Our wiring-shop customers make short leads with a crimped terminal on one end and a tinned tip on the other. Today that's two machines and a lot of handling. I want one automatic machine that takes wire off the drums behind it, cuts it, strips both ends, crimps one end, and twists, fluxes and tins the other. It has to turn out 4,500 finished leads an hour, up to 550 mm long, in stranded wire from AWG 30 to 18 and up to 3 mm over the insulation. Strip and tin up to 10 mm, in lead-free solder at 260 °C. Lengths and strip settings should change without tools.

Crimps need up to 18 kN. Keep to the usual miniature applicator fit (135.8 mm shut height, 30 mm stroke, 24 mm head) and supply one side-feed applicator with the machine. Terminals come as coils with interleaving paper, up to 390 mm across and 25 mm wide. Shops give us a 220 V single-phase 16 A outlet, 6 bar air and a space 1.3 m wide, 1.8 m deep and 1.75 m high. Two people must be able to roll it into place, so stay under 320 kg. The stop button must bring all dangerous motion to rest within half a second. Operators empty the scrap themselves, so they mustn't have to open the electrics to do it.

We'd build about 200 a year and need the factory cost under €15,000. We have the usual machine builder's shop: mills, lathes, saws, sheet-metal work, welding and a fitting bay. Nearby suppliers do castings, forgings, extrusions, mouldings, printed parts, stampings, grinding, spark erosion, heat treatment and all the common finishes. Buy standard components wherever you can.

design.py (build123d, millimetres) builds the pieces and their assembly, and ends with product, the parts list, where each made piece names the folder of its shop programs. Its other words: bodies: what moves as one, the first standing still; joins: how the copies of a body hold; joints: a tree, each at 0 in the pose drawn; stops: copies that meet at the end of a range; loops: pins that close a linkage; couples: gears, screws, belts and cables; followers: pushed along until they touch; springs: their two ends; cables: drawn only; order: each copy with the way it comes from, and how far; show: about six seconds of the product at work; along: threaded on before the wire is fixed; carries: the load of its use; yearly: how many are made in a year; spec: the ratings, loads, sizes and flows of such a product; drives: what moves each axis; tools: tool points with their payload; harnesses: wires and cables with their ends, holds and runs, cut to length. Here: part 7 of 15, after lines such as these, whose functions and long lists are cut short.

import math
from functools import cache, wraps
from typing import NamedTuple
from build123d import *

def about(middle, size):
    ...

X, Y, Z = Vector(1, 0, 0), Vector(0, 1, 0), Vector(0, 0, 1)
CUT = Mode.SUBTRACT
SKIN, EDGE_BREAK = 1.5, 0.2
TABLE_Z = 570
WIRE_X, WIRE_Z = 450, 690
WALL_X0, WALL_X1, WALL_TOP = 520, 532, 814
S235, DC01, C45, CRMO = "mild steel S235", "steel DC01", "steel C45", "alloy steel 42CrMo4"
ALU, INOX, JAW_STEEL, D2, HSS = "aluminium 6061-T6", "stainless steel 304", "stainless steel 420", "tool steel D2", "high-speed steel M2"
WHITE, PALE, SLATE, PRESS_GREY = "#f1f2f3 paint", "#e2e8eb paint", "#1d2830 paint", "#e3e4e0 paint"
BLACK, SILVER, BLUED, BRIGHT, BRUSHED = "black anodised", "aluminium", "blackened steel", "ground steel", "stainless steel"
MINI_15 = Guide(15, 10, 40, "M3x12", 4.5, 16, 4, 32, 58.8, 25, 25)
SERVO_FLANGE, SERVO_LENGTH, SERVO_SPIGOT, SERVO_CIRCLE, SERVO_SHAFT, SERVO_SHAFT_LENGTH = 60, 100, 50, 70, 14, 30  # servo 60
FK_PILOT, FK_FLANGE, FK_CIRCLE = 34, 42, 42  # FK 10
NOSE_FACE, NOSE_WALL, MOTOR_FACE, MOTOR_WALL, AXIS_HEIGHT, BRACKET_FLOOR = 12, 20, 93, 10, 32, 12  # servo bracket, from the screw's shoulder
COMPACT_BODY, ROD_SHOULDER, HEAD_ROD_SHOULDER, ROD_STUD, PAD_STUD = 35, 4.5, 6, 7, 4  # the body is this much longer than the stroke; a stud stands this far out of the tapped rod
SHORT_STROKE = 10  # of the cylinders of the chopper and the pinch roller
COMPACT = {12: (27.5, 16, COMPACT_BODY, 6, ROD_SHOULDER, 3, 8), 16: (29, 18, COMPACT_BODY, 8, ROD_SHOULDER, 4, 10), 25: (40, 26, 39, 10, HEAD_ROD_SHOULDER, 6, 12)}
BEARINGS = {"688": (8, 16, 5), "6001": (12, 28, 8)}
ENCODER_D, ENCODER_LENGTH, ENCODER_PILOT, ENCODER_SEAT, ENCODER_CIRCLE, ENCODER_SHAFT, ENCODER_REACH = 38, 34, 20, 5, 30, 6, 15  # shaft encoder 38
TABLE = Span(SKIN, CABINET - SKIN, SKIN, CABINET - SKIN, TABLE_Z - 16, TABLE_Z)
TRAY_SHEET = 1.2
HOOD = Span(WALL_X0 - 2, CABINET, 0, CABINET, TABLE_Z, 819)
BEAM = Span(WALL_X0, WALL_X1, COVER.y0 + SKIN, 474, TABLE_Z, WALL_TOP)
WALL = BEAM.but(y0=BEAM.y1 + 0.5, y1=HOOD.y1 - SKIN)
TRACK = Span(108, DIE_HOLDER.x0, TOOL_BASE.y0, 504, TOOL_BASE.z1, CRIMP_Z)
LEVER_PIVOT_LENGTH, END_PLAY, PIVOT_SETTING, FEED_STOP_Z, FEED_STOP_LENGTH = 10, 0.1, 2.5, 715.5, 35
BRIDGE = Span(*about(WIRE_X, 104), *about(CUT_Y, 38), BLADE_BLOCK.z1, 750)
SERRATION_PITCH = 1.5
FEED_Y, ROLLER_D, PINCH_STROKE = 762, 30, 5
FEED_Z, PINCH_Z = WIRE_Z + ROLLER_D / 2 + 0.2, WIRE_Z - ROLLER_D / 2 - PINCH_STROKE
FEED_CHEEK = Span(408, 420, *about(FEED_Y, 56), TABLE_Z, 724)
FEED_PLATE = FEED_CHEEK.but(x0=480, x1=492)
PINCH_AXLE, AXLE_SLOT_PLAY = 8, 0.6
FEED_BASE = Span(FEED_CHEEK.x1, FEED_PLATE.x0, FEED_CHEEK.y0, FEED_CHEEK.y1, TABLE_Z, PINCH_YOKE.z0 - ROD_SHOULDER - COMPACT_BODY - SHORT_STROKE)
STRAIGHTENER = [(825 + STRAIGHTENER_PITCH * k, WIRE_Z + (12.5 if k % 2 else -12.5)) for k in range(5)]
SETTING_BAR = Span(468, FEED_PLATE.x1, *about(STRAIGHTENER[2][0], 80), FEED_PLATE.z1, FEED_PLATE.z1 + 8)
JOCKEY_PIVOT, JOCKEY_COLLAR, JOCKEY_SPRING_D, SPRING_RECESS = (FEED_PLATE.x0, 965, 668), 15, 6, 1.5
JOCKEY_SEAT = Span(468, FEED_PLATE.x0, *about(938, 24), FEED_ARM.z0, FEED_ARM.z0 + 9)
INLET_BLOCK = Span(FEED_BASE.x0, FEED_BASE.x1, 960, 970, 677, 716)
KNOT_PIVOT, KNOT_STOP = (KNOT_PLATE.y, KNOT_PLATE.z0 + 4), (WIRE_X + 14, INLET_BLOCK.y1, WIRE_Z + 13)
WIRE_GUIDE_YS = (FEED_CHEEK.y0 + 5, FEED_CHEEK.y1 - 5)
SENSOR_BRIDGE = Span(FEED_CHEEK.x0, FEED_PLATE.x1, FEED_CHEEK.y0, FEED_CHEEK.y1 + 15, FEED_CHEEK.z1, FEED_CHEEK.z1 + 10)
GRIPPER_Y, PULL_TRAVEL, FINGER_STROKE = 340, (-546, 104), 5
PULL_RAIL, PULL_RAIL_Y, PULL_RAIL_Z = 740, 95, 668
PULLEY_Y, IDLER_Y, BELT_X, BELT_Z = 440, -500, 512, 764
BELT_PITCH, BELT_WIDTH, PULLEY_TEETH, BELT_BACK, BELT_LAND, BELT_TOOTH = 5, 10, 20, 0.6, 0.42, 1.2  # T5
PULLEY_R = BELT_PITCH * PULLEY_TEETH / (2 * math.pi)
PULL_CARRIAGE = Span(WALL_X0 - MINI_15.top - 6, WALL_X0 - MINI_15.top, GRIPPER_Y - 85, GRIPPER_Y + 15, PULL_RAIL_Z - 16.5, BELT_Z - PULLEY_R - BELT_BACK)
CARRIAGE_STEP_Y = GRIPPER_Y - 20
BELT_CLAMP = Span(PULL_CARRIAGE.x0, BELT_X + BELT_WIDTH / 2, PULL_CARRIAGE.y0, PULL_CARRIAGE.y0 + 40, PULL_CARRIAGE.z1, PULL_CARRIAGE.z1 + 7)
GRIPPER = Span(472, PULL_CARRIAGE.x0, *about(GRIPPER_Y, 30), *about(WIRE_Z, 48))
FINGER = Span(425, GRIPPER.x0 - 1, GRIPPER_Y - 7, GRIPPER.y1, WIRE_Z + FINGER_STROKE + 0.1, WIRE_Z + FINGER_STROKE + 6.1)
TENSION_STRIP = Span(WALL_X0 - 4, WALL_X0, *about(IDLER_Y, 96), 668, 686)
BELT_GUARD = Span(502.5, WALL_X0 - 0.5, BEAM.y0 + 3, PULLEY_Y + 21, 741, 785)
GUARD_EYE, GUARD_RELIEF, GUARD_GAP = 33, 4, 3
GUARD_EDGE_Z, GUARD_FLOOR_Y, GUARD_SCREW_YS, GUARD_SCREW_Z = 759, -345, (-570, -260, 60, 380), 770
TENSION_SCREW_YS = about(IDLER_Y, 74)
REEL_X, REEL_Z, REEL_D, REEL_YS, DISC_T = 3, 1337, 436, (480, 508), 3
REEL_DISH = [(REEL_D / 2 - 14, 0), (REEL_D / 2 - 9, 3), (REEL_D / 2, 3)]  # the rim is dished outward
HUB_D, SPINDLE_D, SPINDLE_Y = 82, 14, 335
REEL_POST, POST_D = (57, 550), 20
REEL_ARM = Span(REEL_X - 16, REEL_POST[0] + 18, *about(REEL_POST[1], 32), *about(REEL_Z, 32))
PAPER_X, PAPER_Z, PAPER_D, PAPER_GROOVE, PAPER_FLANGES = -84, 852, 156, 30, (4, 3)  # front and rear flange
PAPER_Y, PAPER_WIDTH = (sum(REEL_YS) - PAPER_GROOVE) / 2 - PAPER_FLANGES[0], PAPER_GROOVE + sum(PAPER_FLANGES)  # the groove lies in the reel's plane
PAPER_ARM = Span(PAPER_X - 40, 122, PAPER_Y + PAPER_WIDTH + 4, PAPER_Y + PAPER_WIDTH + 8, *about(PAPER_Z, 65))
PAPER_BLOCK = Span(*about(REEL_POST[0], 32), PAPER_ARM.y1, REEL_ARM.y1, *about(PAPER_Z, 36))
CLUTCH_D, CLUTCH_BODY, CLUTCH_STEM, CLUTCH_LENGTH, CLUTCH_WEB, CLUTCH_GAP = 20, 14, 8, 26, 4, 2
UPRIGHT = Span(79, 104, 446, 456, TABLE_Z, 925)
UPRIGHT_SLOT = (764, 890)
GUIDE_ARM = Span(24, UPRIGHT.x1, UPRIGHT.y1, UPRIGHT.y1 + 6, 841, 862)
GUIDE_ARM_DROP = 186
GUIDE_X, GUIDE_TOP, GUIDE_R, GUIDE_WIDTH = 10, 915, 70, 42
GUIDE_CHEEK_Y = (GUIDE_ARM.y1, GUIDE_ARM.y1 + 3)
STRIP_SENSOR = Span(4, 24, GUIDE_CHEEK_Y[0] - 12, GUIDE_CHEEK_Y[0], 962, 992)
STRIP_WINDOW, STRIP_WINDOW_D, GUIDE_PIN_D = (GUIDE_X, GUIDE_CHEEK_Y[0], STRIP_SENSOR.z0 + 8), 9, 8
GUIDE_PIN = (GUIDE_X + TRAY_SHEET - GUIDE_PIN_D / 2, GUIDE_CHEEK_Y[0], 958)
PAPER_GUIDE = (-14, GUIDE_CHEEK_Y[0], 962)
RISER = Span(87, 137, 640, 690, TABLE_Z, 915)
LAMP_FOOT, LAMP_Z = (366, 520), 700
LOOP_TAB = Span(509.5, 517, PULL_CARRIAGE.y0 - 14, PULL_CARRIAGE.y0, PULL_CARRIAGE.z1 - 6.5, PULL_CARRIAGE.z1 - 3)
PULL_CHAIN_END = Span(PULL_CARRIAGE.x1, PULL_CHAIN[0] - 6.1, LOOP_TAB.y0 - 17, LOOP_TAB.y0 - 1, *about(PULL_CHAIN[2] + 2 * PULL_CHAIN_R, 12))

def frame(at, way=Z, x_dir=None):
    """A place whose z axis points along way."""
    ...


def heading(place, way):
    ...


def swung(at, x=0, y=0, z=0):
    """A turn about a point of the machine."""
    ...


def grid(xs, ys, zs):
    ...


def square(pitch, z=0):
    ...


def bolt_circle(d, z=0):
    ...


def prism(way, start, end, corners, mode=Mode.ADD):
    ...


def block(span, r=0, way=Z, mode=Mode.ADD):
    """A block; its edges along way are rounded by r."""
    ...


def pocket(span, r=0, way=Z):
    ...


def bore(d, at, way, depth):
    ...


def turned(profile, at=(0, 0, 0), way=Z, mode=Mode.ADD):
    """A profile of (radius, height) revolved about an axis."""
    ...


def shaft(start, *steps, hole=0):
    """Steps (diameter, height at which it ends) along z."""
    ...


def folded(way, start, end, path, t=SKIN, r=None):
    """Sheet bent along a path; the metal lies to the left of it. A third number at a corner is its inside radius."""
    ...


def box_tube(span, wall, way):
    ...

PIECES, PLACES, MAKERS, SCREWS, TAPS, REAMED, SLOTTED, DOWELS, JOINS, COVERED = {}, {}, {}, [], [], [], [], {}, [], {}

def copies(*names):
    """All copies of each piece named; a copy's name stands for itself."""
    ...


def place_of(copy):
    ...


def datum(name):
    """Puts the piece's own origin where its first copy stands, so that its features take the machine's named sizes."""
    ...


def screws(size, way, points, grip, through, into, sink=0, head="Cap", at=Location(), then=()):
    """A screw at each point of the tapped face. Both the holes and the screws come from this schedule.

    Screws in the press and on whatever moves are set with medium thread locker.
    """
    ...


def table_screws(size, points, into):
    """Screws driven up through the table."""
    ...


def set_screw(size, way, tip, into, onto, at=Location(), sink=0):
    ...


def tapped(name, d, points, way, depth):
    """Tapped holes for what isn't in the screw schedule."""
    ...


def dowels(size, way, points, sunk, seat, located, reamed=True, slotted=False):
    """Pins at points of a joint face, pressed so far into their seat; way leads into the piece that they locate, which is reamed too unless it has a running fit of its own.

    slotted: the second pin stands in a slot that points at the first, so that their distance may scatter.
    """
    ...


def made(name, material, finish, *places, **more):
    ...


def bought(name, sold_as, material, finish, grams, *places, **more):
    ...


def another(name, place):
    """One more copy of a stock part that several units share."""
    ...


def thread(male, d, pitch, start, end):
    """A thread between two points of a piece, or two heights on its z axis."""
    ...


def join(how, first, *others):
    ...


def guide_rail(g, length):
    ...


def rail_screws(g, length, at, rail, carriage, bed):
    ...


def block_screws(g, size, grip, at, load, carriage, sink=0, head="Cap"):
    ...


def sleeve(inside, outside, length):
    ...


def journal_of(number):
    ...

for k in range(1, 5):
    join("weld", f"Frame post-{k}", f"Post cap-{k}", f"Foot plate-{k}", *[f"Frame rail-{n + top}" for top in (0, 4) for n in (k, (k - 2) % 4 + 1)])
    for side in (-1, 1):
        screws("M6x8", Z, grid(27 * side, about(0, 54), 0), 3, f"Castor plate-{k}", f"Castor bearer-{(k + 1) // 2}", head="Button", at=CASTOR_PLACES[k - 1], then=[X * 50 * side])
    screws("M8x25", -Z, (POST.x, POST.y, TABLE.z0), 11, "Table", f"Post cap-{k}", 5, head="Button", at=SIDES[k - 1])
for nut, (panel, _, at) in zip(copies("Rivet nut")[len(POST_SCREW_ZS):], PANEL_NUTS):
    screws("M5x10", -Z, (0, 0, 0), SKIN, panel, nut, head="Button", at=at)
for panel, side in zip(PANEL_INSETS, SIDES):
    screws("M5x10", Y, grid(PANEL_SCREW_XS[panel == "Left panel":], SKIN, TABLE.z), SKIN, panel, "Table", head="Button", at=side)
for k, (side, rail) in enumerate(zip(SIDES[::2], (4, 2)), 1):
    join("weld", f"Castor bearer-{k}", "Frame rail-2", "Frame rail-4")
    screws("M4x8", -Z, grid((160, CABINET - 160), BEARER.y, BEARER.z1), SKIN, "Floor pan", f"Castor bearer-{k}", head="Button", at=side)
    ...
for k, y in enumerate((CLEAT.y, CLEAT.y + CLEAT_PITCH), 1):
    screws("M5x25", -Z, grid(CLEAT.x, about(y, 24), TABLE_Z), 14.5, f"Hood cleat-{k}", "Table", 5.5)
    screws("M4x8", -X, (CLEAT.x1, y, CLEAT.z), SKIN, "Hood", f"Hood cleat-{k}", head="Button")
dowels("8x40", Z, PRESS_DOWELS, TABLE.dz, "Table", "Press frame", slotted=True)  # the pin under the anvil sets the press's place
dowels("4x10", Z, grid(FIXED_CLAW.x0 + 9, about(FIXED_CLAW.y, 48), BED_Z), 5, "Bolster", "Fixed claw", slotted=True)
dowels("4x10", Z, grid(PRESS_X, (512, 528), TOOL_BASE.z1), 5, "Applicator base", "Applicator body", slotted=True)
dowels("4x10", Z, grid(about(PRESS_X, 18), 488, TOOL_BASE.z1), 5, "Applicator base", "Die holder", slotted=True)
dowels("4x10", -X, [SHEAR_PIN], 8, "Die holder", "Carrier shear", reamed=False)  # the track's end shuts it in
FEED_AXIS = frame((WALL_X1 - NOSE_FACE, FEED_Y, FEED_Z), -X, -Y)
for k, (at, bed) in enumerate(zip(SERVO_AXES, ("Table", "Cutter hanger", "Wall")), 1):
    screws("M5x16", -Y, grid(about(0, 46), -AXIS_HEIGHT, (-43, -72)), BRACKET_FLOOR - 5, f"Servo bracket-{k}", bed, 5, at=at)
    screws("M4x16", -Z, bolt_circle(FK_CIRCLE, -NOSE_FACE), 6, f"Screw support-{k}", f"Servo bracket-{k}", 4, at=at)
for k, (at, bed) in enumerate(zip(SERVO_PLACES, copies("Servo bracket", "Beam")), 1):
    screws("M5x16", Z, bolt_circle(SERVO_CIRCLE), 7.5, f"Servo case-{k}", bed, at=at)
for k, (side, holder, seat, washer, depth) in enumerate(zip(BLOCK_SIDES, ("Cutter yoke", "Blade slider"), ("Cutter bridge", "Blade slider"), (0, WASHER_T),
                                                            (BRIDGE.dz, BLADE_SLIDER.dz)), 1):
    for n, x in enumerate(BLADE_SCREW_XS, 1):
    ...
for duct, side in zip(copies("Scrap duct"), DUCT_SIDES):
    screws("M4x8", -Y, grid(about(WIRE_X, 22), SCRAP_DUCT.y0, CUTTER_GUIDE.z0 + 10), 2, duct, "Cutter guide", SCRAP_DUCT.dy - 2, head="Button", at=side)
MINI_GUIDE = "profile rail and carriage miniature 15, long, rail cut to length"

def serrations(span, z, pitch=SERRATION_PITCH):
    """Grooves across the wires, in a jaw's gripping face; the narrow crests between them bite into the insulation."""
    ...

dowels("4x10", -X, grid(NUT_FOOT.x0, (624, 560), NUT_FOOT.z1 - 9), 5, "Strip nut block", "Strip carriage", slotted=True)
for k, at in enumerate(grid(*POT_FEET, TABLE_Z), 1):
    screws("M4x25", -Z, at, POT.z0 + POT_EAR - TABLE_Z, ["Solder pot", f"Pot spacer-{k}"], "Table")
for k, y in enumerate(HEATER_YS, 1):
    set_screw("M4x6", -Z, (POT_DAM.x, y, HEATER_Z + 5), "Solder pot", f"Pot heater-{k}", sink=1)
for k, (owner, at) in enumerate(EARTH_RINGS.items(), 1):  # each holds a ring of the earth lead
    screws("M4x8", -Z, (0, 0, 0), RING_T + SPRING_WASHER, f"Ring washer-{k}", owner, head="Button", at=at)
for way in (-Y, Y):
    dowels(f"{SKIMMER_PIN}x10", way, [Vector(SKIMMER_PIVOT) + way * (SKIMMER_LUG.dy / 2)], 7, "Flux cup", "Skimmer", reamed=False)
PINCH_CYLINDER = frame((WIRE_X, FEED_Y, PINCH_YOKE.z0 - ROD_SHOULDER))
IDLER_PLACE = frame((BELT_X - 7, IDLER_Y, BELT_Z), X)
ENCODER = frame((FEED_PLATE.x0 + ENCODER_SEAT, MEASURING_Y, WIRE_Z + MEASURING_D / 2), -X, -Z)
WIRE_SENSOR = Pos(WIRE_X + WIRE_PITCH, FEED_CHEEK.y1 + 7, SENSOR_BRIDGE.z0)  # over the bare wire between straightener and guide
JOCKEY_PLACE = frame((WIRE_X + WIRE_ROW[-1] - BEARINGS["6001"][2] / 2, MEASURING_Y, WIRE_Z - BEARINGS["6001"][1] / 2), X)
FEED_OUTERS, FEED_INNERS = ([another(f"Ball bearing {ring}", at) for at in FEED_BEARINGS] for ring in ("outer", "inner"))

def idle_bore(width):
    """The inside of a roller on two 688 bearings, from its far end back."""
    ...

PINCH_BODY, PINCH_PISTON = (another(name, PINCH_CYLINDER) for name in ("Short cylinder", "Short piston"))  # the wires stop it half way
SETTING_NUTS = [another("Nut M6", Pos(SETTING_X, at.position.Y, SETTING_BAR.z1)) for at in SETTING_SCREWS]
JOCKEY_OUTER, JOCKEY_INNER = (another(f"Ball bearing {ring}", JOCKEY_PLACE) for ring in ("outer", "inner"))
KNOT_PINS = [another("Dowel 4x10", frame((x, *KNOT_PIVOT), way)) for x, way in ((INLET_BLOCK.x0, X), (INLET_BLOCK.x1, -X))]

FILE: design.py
@made("Sensor bridge", ALU, BLACK, WIRE_SENSOR, threads=[thread(False, 8, 1, 0, SENSOR_BRIDGE.dz)])
def make_sensor_bridge():
    with BuildPart() as bridge, datum("Sensor bridge"):
        block(SENSOR_BRIDGE, 2)
        bore(8, WIRE_SENSOR.position, Z, SENSOR_BRIDGE.dz)
    return bridge.part


@bought("Wire sensor", "photoelectric sensor M8, background suppressed beyond 40, PNP 24 V, plug M8", "stainless steel", BRUSHED, 14, WIRE_SENSOR, threads=[thread(True, 8, 1, -4, 31)])
def make_wire_sensor():
    """Sees one wire run out, and the measuring wheel the next; the press's force sensor finds any wire missing at its crimp."""
    with BuildPart() as sensor:
        shaft(-4, (8, 31), (7, 46))
    return sensor.part


join("press", "Feed cheek", FEED_OUTERS[0])
join("press", "Feed plate", FEED_OUTERS[1])
join("press", "Feed roller", *FEED_INNERS)
join("press", "Jockey axle", JOCKEY_INNER)
join("glue", "Pinch roller", "Pinch tyre")
IDLE_ROLLERS = [*zip(copies("Straightener roller"), copies("Roller axle")), ("Pinch roller-1", "Pinch axle-1"), ("Idler pulley-1", "Idler axle-1")]
for k, (roller, axle) in enumerate(IDLE_ROLLERS, 1):
    join("press", roller, f"Roller bearing outer-{2 * k - 1}", f"Roller bearing outer-{2 * k}")
    join("press", axle, f"Roller bearing inner-{2 * k - 1}", f"Roller bearing inner-{2 * k}")
for k, (y, z) in enumerate(STRAIGHTENER, 1):
    screws("M5x20", -X, (FEED_PLATE.x0, y, z), FEED_PLATE.dx, "Feed plate", f"Roller axle-{k}", head="Button")
for k, y in enumerate(WIRE_GUIDE_YS, 1):
    screws("M3x20", -X, grid(FEED_PLATE.x0, y, about(WIRE_Z, 12)), FEED_PLATE.dx, "Feed plate", f"Wire guide-{k}")
screws("M4x25", -X, grid(FEED_PLATE.x0, INLET_BLOCK.y, about(INLET_BLOCK.z, 29)), FEED_PLATE.dx, "Feed plate", "Inlet block")
screws("M3x20", -X, grid(FEED_PLATE.x0, about(JOCKEY_SEAT.y, 16), JOCKEY_SEAT.z), FEED_PLATE.dx, "Feed plate", "Jockey seat")
screws("M4x25", X, JOCKEY_PIVOT, LEVER_PIVOT_LENGTH, "Lever pivot-2", "Feed plate")

screws("M4x16", Z, (0, 0, BEARINGS["6001"][2]), BEARINGS["6001"][2] + 2, "Jockey axle", "Jockey lever", at=JOCKEY_PLACE)
screws("M4x16", -Z, grid(FEED_PLATE.x, about(SETTING_BAR.y, 68), SETTING_BAR.z0), SETTING_BAR.dz, "Setting bar", "Feed plate")
tapped("Setting bar", 6, [place_of(nut).position for nut in SETTING_NUTS], -Z, SETTING_BAR.dz)
tapped("Inlet block", 3, [KNOT_STOP], -Y, INLET_BLOCK.dy)
join("glue", "Inlet block", *KNOT_PINS)  # retaining compound
for cheek, span, way, face in (("Feed cheek", FEED_CHEEK, X, FEED_BASE.x0), ("Feed plate", FEED_PLATE, -X, FEED_BASE.x1)):
    screws("M5x25", way, grid(face, about(FEED_Y, 36), FEED_BASE.z), span.dx, cheek, "Feed base")
    dowels("4x10", -way, [(face, FEED_Y + side * 23, FEED_BASE.z + side * 6) for side in (-1, 1)], 5, "Feed base", cheek, slotted=True)
    screws("M4x16", -Z, grid(span.x, about(FEED_Y, 40), span.z1), 5.5, "Sensor bridge", cheek, 4.5)
screws("M3x6", -Z, [tuple((X * ENCODER_CIRCLE / 2).rotate(Axis.Z, angle)) for angle in (60, 180, 300)], ENCODER_SEAT - 2.5, "Feed plate", "Encoder case", 2.5, head="Button", at=ENCODER)
set_screw("M3x8", -X, (ENCODER_SHAFT / 2 - 0.5, 0, ENCODER_REACH - 4.5), "Measuring wheel", "Encoder shaft", ENCODER * Rot(0, 0, 180))
for x in about(WIRE_X, 53):
    set_screw("M3x8", -Y, (x, FEED_Y + PINCH_AXLE / 2, PINCH_Z), "Pinch yoke", "Pinch axle")
table_screws("M6x30", grid(about(WIRE_X, 18), FEED_BASE.y0 + 8, TABLE_Z), "Feed base")
screws("M6x30", -Z, grid(about(WIRE_X, 16), FEED_BASE.y1 - 7, TABLE_Z), FEED_BASE.dz - 6.5, "Feed base", "Table", 6.5, then=[Y * 250])  # over the frame's rail
# Dowels lead from the roller's bearings through base, table, wall and bracket to the servo's pilot, and keep the coupling's offset under 0.1.
dowels("4x32", Z, grid(about(WIRE_X, 46), FEED_Y - 9, TABLE_Z), TABLE.dz - 1, "Table", "Feed base")
dowels("4x32", Z, grid(WALL.x, (580, 750), TABLE_Z), TABLE.dz - 1, "Table", "Wall")
dowels("4x10", -X, grid(WALL.x1, about(FEED_Y, 48), FEED_Z), 5, "Servo bracket-4", "Wall", slotted=True)
WALL_DOWELS, BRACKET_DOWELS = DOWELS["Wall"][:2], DOWELS["Wall"][2:]
screws("M3x45", -Z, square(COMPACT[16][1], -COMPACT_BODY - SHORT_STROKE)[::3], COMPACT_BODY + SHORT_STROKE - 5, PINCH_BODY, "Feed base", 5, at=PINCH_CYLINDER)
screws("M4x16", -Z, bolt_circle(FK_CIRCLE, -NOSE_FACE), 6, "Wall", "Servo bracket-4", 6, at=FEED_AXIS)


# ======================================================================== Puller
PULL_RAIL_PLACE = frame((WALL_X0, PULL_RAIL_Y, PULL_RAIL_Z), -X)
PULL_BLOCK_PLACE = frame((WALL_X0, GRIPPER_Y - 35, PULL_RAIL_Z), -X)
PULLEY_PLACE = frame((BELT_X + 7, PULLEY_Y, BELT_Z), -X)
FINGER_SIDES = [Location(), swung((0, FINGER.y, WIRE_Z), x=180)]
AIR_GRIPPER = "parallel air gripper, cylinder 16, stroke 10, 40 N"


@bought("Pull rail", MINI_GUIDE, "bearing steel", BRIGHT, 785, PULL_RAIL_PLACE)
def make_pull_rail():
    return guide_rail(MINI_15, PULL_RAIL)


PULL_BLOCK = another("Guide block", PULL_BLOCK_PLACE)


def toothed_rim():
    """A flanged T5 rim, 14 wide."""
    outside = 2 * (PULLEY_R - BELT_LAND)
    shaft(0, (36, 1.5), (outside, 12.5), (36, 14))
    with PolarLocations(outside / 2, PULLEY_TEETH, 180 / PULLEY_TEETH):
        prism(Z, 1.5, 12.5, [(0.2, -1.6), (0.2, 1.6), (-1.6, 0.95), (-1.6, -0.95)], CUT)


@bought("Drive pulley", "timing pulley T5, 20 teeth, 10 mm belt, bore 14", "aluminium", SILVER, 32, PULLEY_PLACE)
def make_drive_pulley():
    with BuildPart() as pulley:
        toothed_rim()
        shaft(14, (26, 21))
        bore(SERVO_SHAFT, (0, 0, 0), Z, 21)
    return pulley.part


@bought("Idler pulley", "timing idler T5, 20 teeth, 10 mm belt, for two 688 bearings", "aluminium", SILVER, 22, IDLER_PLACE)
def make_idler_pulley():
    with BuildPart() as pulley:
        toothed_rim()
        turned([(0, 0), (0, 14), *idle_bore(14)], mode=CUT)
    return pulley.part


@made("Idler axle", C45, BRIGHT, IDLER_PLACE)
def make_idler_axle():
    with BuildPart() as axle:
        shaft(-1, (journal_of("688"), 14), (10.5, 15), (13.8, WALL_X1 - IDLER_PLACE.position.X))
    return axle.part


@made("Tension plate", S235, BLUED, Pos(WALL_X1, IDLER_Y, BELT_Z))
def make_tension_plate():
    s = TENSION_STRIP
    with BuildPart() as plate, datum("Tension plate"):
        prism(X, WALL_X1, WALL_X1 + 6, [(s.y0, s.z0, 4), (s.y1, s.z0, 4), (s.y1, s.z1, 4), (IDLER_Y + 20, BELT_Z + 16, 6), (IDLER_Y - 20, BELT_Z + 16, 6), (s.y0, s.z1, 4)])
    return plate.part


@made("Tension strip", S235, BLUED, TENSION_STRIP.corner)
def make_tension_strip():
    with BuildPart() as strip, datum("Tension strip"):
        block(TENSION_STRIP, 2, X)
    return strip.part


@bought("Pull belt", "timing belt T5, 10 wide, endless, 1980 long, 396 teeth", "rubber", "black rubber", 45, frame((BELT_X, IDLER_Y, BELT_Z), X), flexible=True)
def make_pull_belt():
    centres = PULLEY_Y - IDLER_Y
    with BuildPart() as belt:  # the back and cords, without the teeth
        with BuildSketch(), Locations((centres / 2, 0)):
            SlotCenterToCenter(centres, 2 * (PULLEY_R + BELT_BACK))
            SlotCenterToCenter(centres, 2 * (PULLEY_R - BELT_LAND), mode=CUT)
        extrude(amount=BELT_WIDTH / 2, both=True)
    return belt.part


@made("Belt guard", DC01, "black paint", BELT_GUARD.corner)
def make_belt_guard():
    """A channel that shuts in both pulleys' nips. Along the stroke, the carriage and the belt clamp run under its edge."""
    g, low, step = BELT_GUARD, BELT_GUARD.z0 - 10, PULL_CARRIAGE.z1 + GUARD_GAP / 2
    clamp_end, carriage_end = (y + PULL_TRAVEL[1] + GUARD_GAP for y in (BELT_CLAMP.y1, CARRIAGE_STEP_Y))
    with BuildPart() as guard, datum("Belt guard"):
        folded(Y, g.y0, g.y1 - GUARD_RELIEF, [(HOOD.x0 - 1, g.z1), (g.x0, g.z1), (g.x0, g.z0), (g.x1, g.z0)])
        folded(Z, BRIDGE.z1 + 1, g.z1 - GUARD_RELIEF, [(g.x1, g.y1), (g.x0, g.y1), (g.x0, PULLEY_Y)])
        prism(X, g.x0, g.x1, [(GUARD_FLOOR_Y, low), (carriage_end, low), (carriage_end, step, 2), (clamp_end, step, 2), (clamp_end, GUARD_EDGE_Z, 3), (GUARD_FLOOR_Y, GUARD_EDGE_Z, 3)], CUT)
        bore(GUARD_EYE, (g.x0, PULLEY_Y, BELT_Z), X, SKIN)  # the pulley's smooth hub stands through
    return guard.part


@bought("Guard spacer", "aluminium spacer 4.5 x 8 x 16", "aluminium", BLACK, 1.6, *[frame(at, -X) for at in grid(WALL_X0, GUARD_SCREW_YS, GUARD_SCREW_Z)])
def make_guard_spacer():
    return sleeve(4.5, 8, WALL_X0 - BELT_GUARD.x0 - SKIN)


@made("Pull carriage", ALU, BLACK, PULL_CARRIAGE.corner)
def make_pull_carriage():
    c, arm = PULL_CARRIAGE, PULL_CHAIN_END
    with BuildPart() as carriage, datum("Pull carriage"):
        prism(X, c.x0, c.x1, [(c.y0, c.z0), (c.y1, c.z0), (c.y1, GRIPPER.z1, 3), (CARRIAGE_STEP_Y, GRIPPER.z1, 4), (CARRIAGE_STEP_Y, c.z1, 3),
                              (arm.y0, c.z1, 3), (arm.y0, arm.z0, 3), (c.y0, arm.z0, 4)])  # its arm tows the chain
        block(BELT_CLAMP.but(z0=LOOP_TAB.z0, z1=c.z1))  # ledge under the belt
        block(LOOP_TAB.but(x0=c.x1))
        pocket(LOOP_TAB.but(x0=c.x1, x1=LOOP_TAB.x0, y0=arm.y0), 2.6)
        pocket(c.but(y0=c.y0 + 22, y1=c.y0 + 57, z0=c.z1 - 26, z1=c.z1 - 10), 4, X)  # way for the hoses
    return carriage.part


@made("Belt clamp", ALU, BLACK, BELT_CLAMP.corner)
def make_belt_clamp():
    with BuildPart() as clamp, datum("Belt clamp"):
        block(BELT_CLAMP)
        channel = BELT_CLAMP.but(x0=BELT_X - BELT_WIDTH / 2 - 0.5, z1=BELT_CLAMP.z0 + BELT_BACK + BELT_LAND)
        pocket(channel)
        for k in range(round(BELT_CLAMP.dy / BELT_PITCH)):  # for the belt's teeth
            y = BELT_CLAMP.y0 + (k + 0.5) * BELT_PITCH
            pocket(channel.but(y0=y - 1.25, y1=y + 1.25, z1=channel.z1 + BELT_TOOTH))
    return clamp.part


@bought("Gripper body", AIR_GRIPPER, "aluminium", SILVER, 95, GRIPPER.corner,
        threads=[thread(False, 5, 0.8, (13, y, GRIPPER.dz), (13, y, GRIPPER.dz - 4.5)) for y in about(GRIPPER.dy / 2, 12)])
def make_gripper_body():
    g = GRIPPER
    with BuildPart() as body, datum("Gripper body"):
        block(g, 2)
        pocket((g.x0, g.x0 + 3, *about(FINGER.y, 6.1), g.z0, g.z1))  # T-guide of the jaws
        pocket((g.x0 + 3, g.x0 + 6.1, *about(FINGER.y, 9.1), g.z0, g.z1))
        bore(5, grid(g.x0 + 13, about(g.y, 12), g.z1), -Z, 4.5)  # ports M5
        bore(9, grid(g.x, g.y0, about(g.z, 24)), Y, 1)  # piston plugs
    return body.part


@bought("Gripper jaw", AIR_GRIPPER, "steel", BLUED, 12, *[side * Pos(GRIPPER.x0, FINGER.y, FINGER.z1) for side in FINGER_SIDES])
def make_gripper_jaw():
    with BuildPart() as jaw:
        block((-20, -0.1, -6, 6, 0, 10))
        block((-0.1, 3.05, -3, 3, 0, 10))
        block((3.05, 6.05, -4.5, 4.5, 0, 10))
    return jaw.part


@made("Pull finger", JAW_STEEL, BRUSHED, *[side * FINGER.corner for side in FINGER_SIDES])
def make_pull_finger():
    with BuildPart() as finger, datum("Pull finger"):
        block(FINGER, 2)
        serrations(FINGER, FINGER.z0, 2 * SERRATION_PITCH)
    return finger.part


rail_screws(MINI_15, PULL_RAIL, PULL_RAIL_PLACE, "Pull rail", PULL_BLOCK, "Beam")
block_screws(MINI_15, "M3x6", 2.5, PULL_BLOCK_PLACE, "Pull carriage", PULL_BLOCK, 3.5, head="Button")
screws("M3x12", -Z, grid(PULL_CARRIAGE.x0 + 4, about(BELT_CLAMP.y, 26), BELT_CLAMP.z0), BELT_CLAMP.dz, "Belt clamp", "Pull carriage")
screws("M3x20", X, grid(GRIPPER.x1, GRIPPER.y0 + 6, about(WIRE_Z, 26)), 15, "Gripper body", "Pull carriage", 11)
for k, side in enumerate(FINGER_SIDES, 1):
    screws("M3x12", -Z, grid((GRIPPER.x0 - 15, GRIPPER.x0 - 6), FINGER.y, FINGER.z1), 6, f"Gripper jaw-{k}", f"Pull finger-{k}", 4, at=side)
screws("M5x25", X, grid(WALL_X1, TENSION_SCREW_YS, TENSION_STRIP.z), BEAM.dx + TENSION_STRIP.dx, ["Tension strip", "Beam"], "Tension plate")
for k, y in enumerate(GUARD_SCREW_YS, 1):
    screws("M4x25", X, (WALL_X0, y, GUARD_SCREW_Z), WALL_X0 - BELT_GUARD.x0, ["Belt guard", f"Guard spacer-{k}"], "Beam")
screws("M5x16", -X, (WALL_X1, IDLER_Y, BELT_Z), 6, "Tension plate", "Idler axle")
for angle in (0, 90):  # in gaps of the teeth
    set_screw("M4x6", -X, (SERVO_SHAFT / 2, 0, 7), "Drive pulley", "Servo shaft-5", PULLEY_PLACE * Rot(0, 0, angle + 180 / PULLEY_TEETH), sink=6)


# ======================================================================== Reel stand, strip guide and paper wheel
REEL_FACES = [frame((REEL_X, y, REEL_Z), way) for y, way in zip(REEL_YS, (-Y, Y))]
PAPER_MOTOR = frame((PAPER_X, PAPER_ARM.y1, PAPER_Z), -Y)
CLUTCH_PLACE = frame((PAPER_X, PAPER_Y + PAPER_WIDTH + CLUTCH_GAP, PAPER_Z), -Y)
GEAR_MOTOR = "stall-proof synchronous gear motor 230 V 4 W, 10 rpm, D shaft 7, with earth lead"


@made("Reel post", C45, "chrome", Pos(*REEL_POST, TABLE_Z))
def make_reel_post():
    with BuildPart() as post:
        shaft(0, (POST_D, REEL_ARM.z1 - TABLE_Z))
        chamfer(post.edges().filter_by(GeomType.CIRCLE), 0.5)
    return post.part


@made("Reel arm", ALU, SILVER, REEL_ARM.corner)
def make_reel_arm():
    with BuildPart() as arm, datum("Reel arm"):
        block(REEL_ARM, 4)
        bore(POST_D, (*REEL_POST, REEL_ARM.z0), Z, REEL_ARM.dz)
        bore(SPINDLE_D, (REEL_X, REEL_ARM.y0, REEL_Z), Y, REEL_ARM.dy)
    return arm.part


@made("Reel spindle", C45, "chrome", frame((REEL_X, SPINDLE_Y, REEL_Z), Y))
def make_reel_spindle():
    return sleeve(0, SPINDLE_D, REEL_ARM.y1 - SPINDLE_Y)


@bought("Spindle cap", "push-on end cap 14", "rubber", "black rubber", 2, frame((REEL_X, SPINDLE_Y, REEL_Z), Y))
def make_spindle_cap():
    with BuildPart() as cap:
        turned([(0, -3), (8.5, -3, 2), (8.5, 14), (SPINDLE_D / 2 - 0.2, 14), (SPINDLE_D / 2 - 0.2, 0), (0, 0)])
    return cap.part


@made("Reel disc", "PP", "#e9e8f6 plastic", *REEL_FACES)
def make_reel_disc():
    face = [(SPINDLE_D / 2 + 0.25, 0), *REEL_DISH]
    with BuildPart() as disc:
        turned(face + [(u, v + DISC_T) for u, v in face[::-1]])
    return disc.part


@made("Reel hub", ALU, BLACK, *REEL_FACES)
def make_reel_hub():
    with BuildPart() as hub:
        turned([(SPINDLE_D / 2, DISC_T), (HUB_D / 2, DISC_T), (HUB_D / 2, DISC_T + 10, 2), (16, DISC_T + 10, 2), (16, DISC_T + 22, 1), (SPINDLE_D / 2, DISC_T + 22)])
    return hub.part


@made("Paper arm", S235, PRESS_GREY, PAPER_ARM.corner)
def make_paper_arm():
    with BuildPart() as arm, datum("Paper arm"):
        block(PAPER_ARM, 6, Y)
        bore(13, PAPER_MOTOR.position, -Y, PAPER_ARM.dy)
    return arm.part


@made("Paper block", ALU, SILVER, PAPER_BLOCK.corner)
def make_paper_block():
    """Carries the paper wheel's arm before the post."""
    with BuildPart() as holder, datum("Paper block"):
        block(PAPER_BLOCK, 3)
        bore(POST_D, (*REEL_POST, PAPER_BLOCK.z0), Z, PAPER_BLOCK.dz)
    return holder.part


@bought("Paper motor", GEAR_MOTOR, "steel", "zinc steel", 90, PAPER_MOTOR)
def make_paper_motor():
    with BuildPart() as motor:
        shaft(-19, (49, 0), (12, 1.5))
        block((-34.5, 34.5, -4.5, 4.5, -1, 0), 4)
        bore(7.2, (0, 0, 1.5), -Z, 12)
    return motor.part


@bought("Paper motor shaft", GEAR_MOTOR, "steel", "steel", 7, PAPER_MOTOR)
def make_paper_motor_shaft():
    with BuildPart() as part:
        shaft(-10, (7, 15))
        pocket((2, 4, -4, 4, 5, 15))
    return part.part


@made("Paper wheel", "PA12", "#cfd2d3 plastic", frame((PAPER_X, PAPER_Y + PAPER_WIDTH, PAPER_Z), -Y))
def make_paper_wheel():
    r, w, (front, rear) = PAPER_D / 2, PAPER_WIDTH, PAPER_FLANGES
    with BuildPart() as wheel:
        turned([(0, 0), (r, 0), (r, rear), (15, rear), (15, w - front), (r, w - front), (r, w), (r - 6, w), (r - 7, w - 1.5), (0, w - 1.5)])
        bore(CLUTCH_D + 0.4, (0, 0, 0), Z, CLUTCH_BODY - CLUTCH_GAP)
        bore(CLUTCH_STEM + 0.4, (0, 0, 0), Z, w)
        bore(14, (0, 0, CLUTCH_BODY - CLUTCH_GAP + CLUTCH_WEB), Z, w)
        with PolarLocations(0, 5, 54):  # windows
            prism(Z, 0, w, [(30, -8, 4), (60, -20, 6), (60, 20, 6), (30, 8, 4)], CUT)
    return wheel.part


@made("Clutch hub", "brass C360", "brass", CLUTCH_PLACE)
def make_clutch_hub():  # the wheel slips on it once the paper is taut
    with BuildPart() as hub:
        shaft(0, (CLUTCH_D, CLUTCH_BODY), (CLUTCH_STEM, CLUTCH_LENGTH))
        bore(7, (0, 0, 0), Z, 10)
    return hub.part


@bought("Clutch spring", "compression spring 1 x 11 x 15, fitted 8", "spring steel", "steel", 1, CLUTCH_PLACE * Pos(0, 0, CLUTCH_BODY + CLUTCH_WEB))
def make_clutch_spring():
    return sleeve(9, 11, CLUTCH_LENGTH - CLUTCH_BODY - CLUTCH_WEB)


CLUTCH_WASHER = another("Large washer", CLUTCH_PLACE * Pos(0, 0, CLUTCH_LENGTH))


@made("Paper guide collar", ALU, SILVER, Pos(*REEL_POST, 997))
def make_paper_guide_collar():
    with BuildPart() as collar:
        shaft(-6, (32, 6))
        block((0, 32, -6, 6, -6, 6), 3)
        bore(POST_D, (0, 0, -6), Z, 12)
    return collar.part


@made("Upright", ALU, SILVER, UPRIGHT.corner)
def make_upright():
    with BuildPart() as upright, datum("Upright"):
        block(UPRIGHT)
        pocket((*about(UPRIGHT.x, 5.5), UPRIGHT.y0, UPRIGHT.y1, *UPRIGHT_SLOT), 2.5, Y)
    return upright.part


@made("Guide arm", S235, "zinc steel", GUIDE_ARM.corner, Pos(0, 0, -GUIDE_ARM_DROP) * GUIDE_ARM.corner)
def make_guide_arm():
    with BuildPart() as arm, datum("Guide arm"):
        block(GUIDE_ARM, 2, Y)
    return arm.part


@made("Guide cheek", INOX, BRUSHED, Pos(0, GUIDE_CHEEK_Y[0], GUIDE_ARM.z0 - GUIDE_ARM_DROP))
def make_guide_cheek():
    low = GUIDE_ARM.z0 - GUIDE_ARM_DROP
    with BuildPart() as cheek, datum("Guide cheek"):
        prism(Y, *GUIDE_CHEEK_Y, [(0, low, 3), (UPRIGHT.x1, low, 3), (UPRIGHT.x1, WIRE_Z + 6, 3), (58, WIRE_Z + 6, 3), (58, 794, 3), (33, 794, 3), (33, GUIDE_ARM.z0, 3),
                                  (58, GUIDE_ARM.z0, 3), (58, GUIDE_ARM.z1, 3), (33, GUIDE_ARM.z1, 3), (33, GUIDE_TOP + 5, 3), (STRIP_SENSOR.x1, GUIDE_TOP + 15),
                                  (STRIP_SENSOR.x1, STRIP_SENSOR.z1, 3), (0, STRIP_SENSOR.z1, 3)])
        block((PAPER_GUIDE[0] - 8, GUIDE_X, *GUIDE_CHEEK_Y, *about(PAPER_GUIDE[2], 16)), 3, Y)
        bore(STRIP_WINDOW_D, STRIP_WINDOW, Y, 3)  # the sensor looks through here at the strip
        bore(GUIDE_PIN_D, [GUIDE_PIN, PAPER_GUIDE], Y, 3)
        bore(6, (UPRIGHT.x, GUIDE_CHEEK_Y[0], GUIDE_ARM.z - GUIDE_ARM_DROP), Y, 3)  # clears a screw's tip
    return cheek.part


STRIP_PIN = another("Dowel 8x40", frame(GUIDE_PIN, Y))  # the strip runs over it, and so always passes before the sensor's window
PAPER_PIN = another("Pinch axle", frame(PAPER_GUIDE, Y))  # the same stock pin; the paper runs down its left side, away from the strip


@made("Strip ramp", INOX, BRUSHED, Pos(GUIDE_X, GUIDE_CHEEK_Y[1], TRACK.z1))
def make_strip_ramp():
    low = TRACK.z1 - TRAY_SHEET
    with BuildPart() as ramp, datum("Strip ramp"):
        folded(Y, GUIDE_CHEEK_Y[1], GUIDE_CHEEK_Y[1] + GUIDE_WIDTH, [(GUIDE_X - 18, GUIDE_TOP + 20), (GUIDE_X, GUIDE_TOP, 12), (GUIDE_X, low, GUIDE_R), (TRACK.x0 - 2, low)], TRAY_SHEET)
    return ramp.part


@bought("Strip sensor", "photoelectric sensor 20 x 30 x 12, diffuse, PNP 24 V", "PBT-GF30", "dark grey plastic", 15, STRIP_SENSOR.corner)
def make_strip_sensor():
    with BuildPart() as sensor, datum("Strip sensor"):
        block(STRIP_SENSOR, 2, Y)
        bore(STRIP_WINDOW_D - 2, STRIP_WINDOW, -Y, 0.5)  # lens
    return sensor.part


@made("Cable riser", S235, PRESS_GREY, RISER.corner)
def make_cable_riser():
    with BuildPart() as riser, datum("Cable riser"):
        box_tube(RISER, SKIN, Z)
        chamfer(riser.edges().group_by(Axis.Z)[-1], EDGE_BREAK)
    return riser.part


@made("Lamp post", ALU, SILVER, Pos(*LAMP_FOOT, LAMP_Z), threads=[thread(False, 8, 1, 0, -12)])
def make_lamp_post():
    with BuildPart() as post:
        shaft(TABLE_Z - LAMP_Z, (16, 0))
        bore(8, (0, 0, 0), -Z, 12)
    return post.part


LAMP, LAMP_PLACE = "gooseneck LED machine lamp 24 V 3 W, stud M8 x 1", Location((*LAMP_FOOT, LAMP_Z), (0, 0, -68))
LAMP_HEAD = frame((52, 0, 205), Vector(0.2, 0, -1).normalized(), Y)


@bought("Work lamp", LAMP, "steel", "white paint", 160, LAMP_PLACE, threads=[thread(True, 8, 1, 0, -9)])
def make_work_lamp():
    with BuildPart() as lamp:
        with BuildLine():
            Spline((0, 0, 24), (6, 0, 140), (14, 0, 215), (30, 0, 237), (46, 0, 222), LAMP_HEAD.position, tangents=[Z, heading(LAMP_HEAD, Z)])
        with BuildSketch(Plane.XY.offset(24)):
            Circle(4.5)
        sweep()
        turned([(0, -9), (4, -9), (4, 0), (18, 0), (18, 14, 8), (7, 18), (7, 28), (0, 28)])
        with Locations(LAMP_HEAD):
            turned([(0, -4), (6, -4), (11.5, 12, 8), (11.5, 50), (0, 50)])
    return lamp.part


@bought("Lamp bezel", LAMP, "PC", "black plastic", 4, LAMP_PLACE * LAMP_HEAD)
def make_lamp_bezel():
    with BuildPart() as bezel:
        shaft(50, (23, 56), hole=10)
    return bezel.part


join("press", "Reel spindle", "Spindle cap")
join("weld", "Guide cheek", "Strip ramp")
join("press", "Guide cheek", STRIP_PIN, PAPER_PIN)  # m6 in H7, with retaining compound
table_screws("M10x35", (*REEL_POST, TABLE_Z), "Reel post")
set_screw("M5x6", -X, (REEL_POST[0] + POST_D / 2, REEL_POST[1], REEL_Z), "Reel arm", "Reel post")
set_screw("M5x6", X, (REEL_X - SPINDLE_D / 2, REEL_POST[1], REEL_Z), "Reel arm", "Reel spindle")
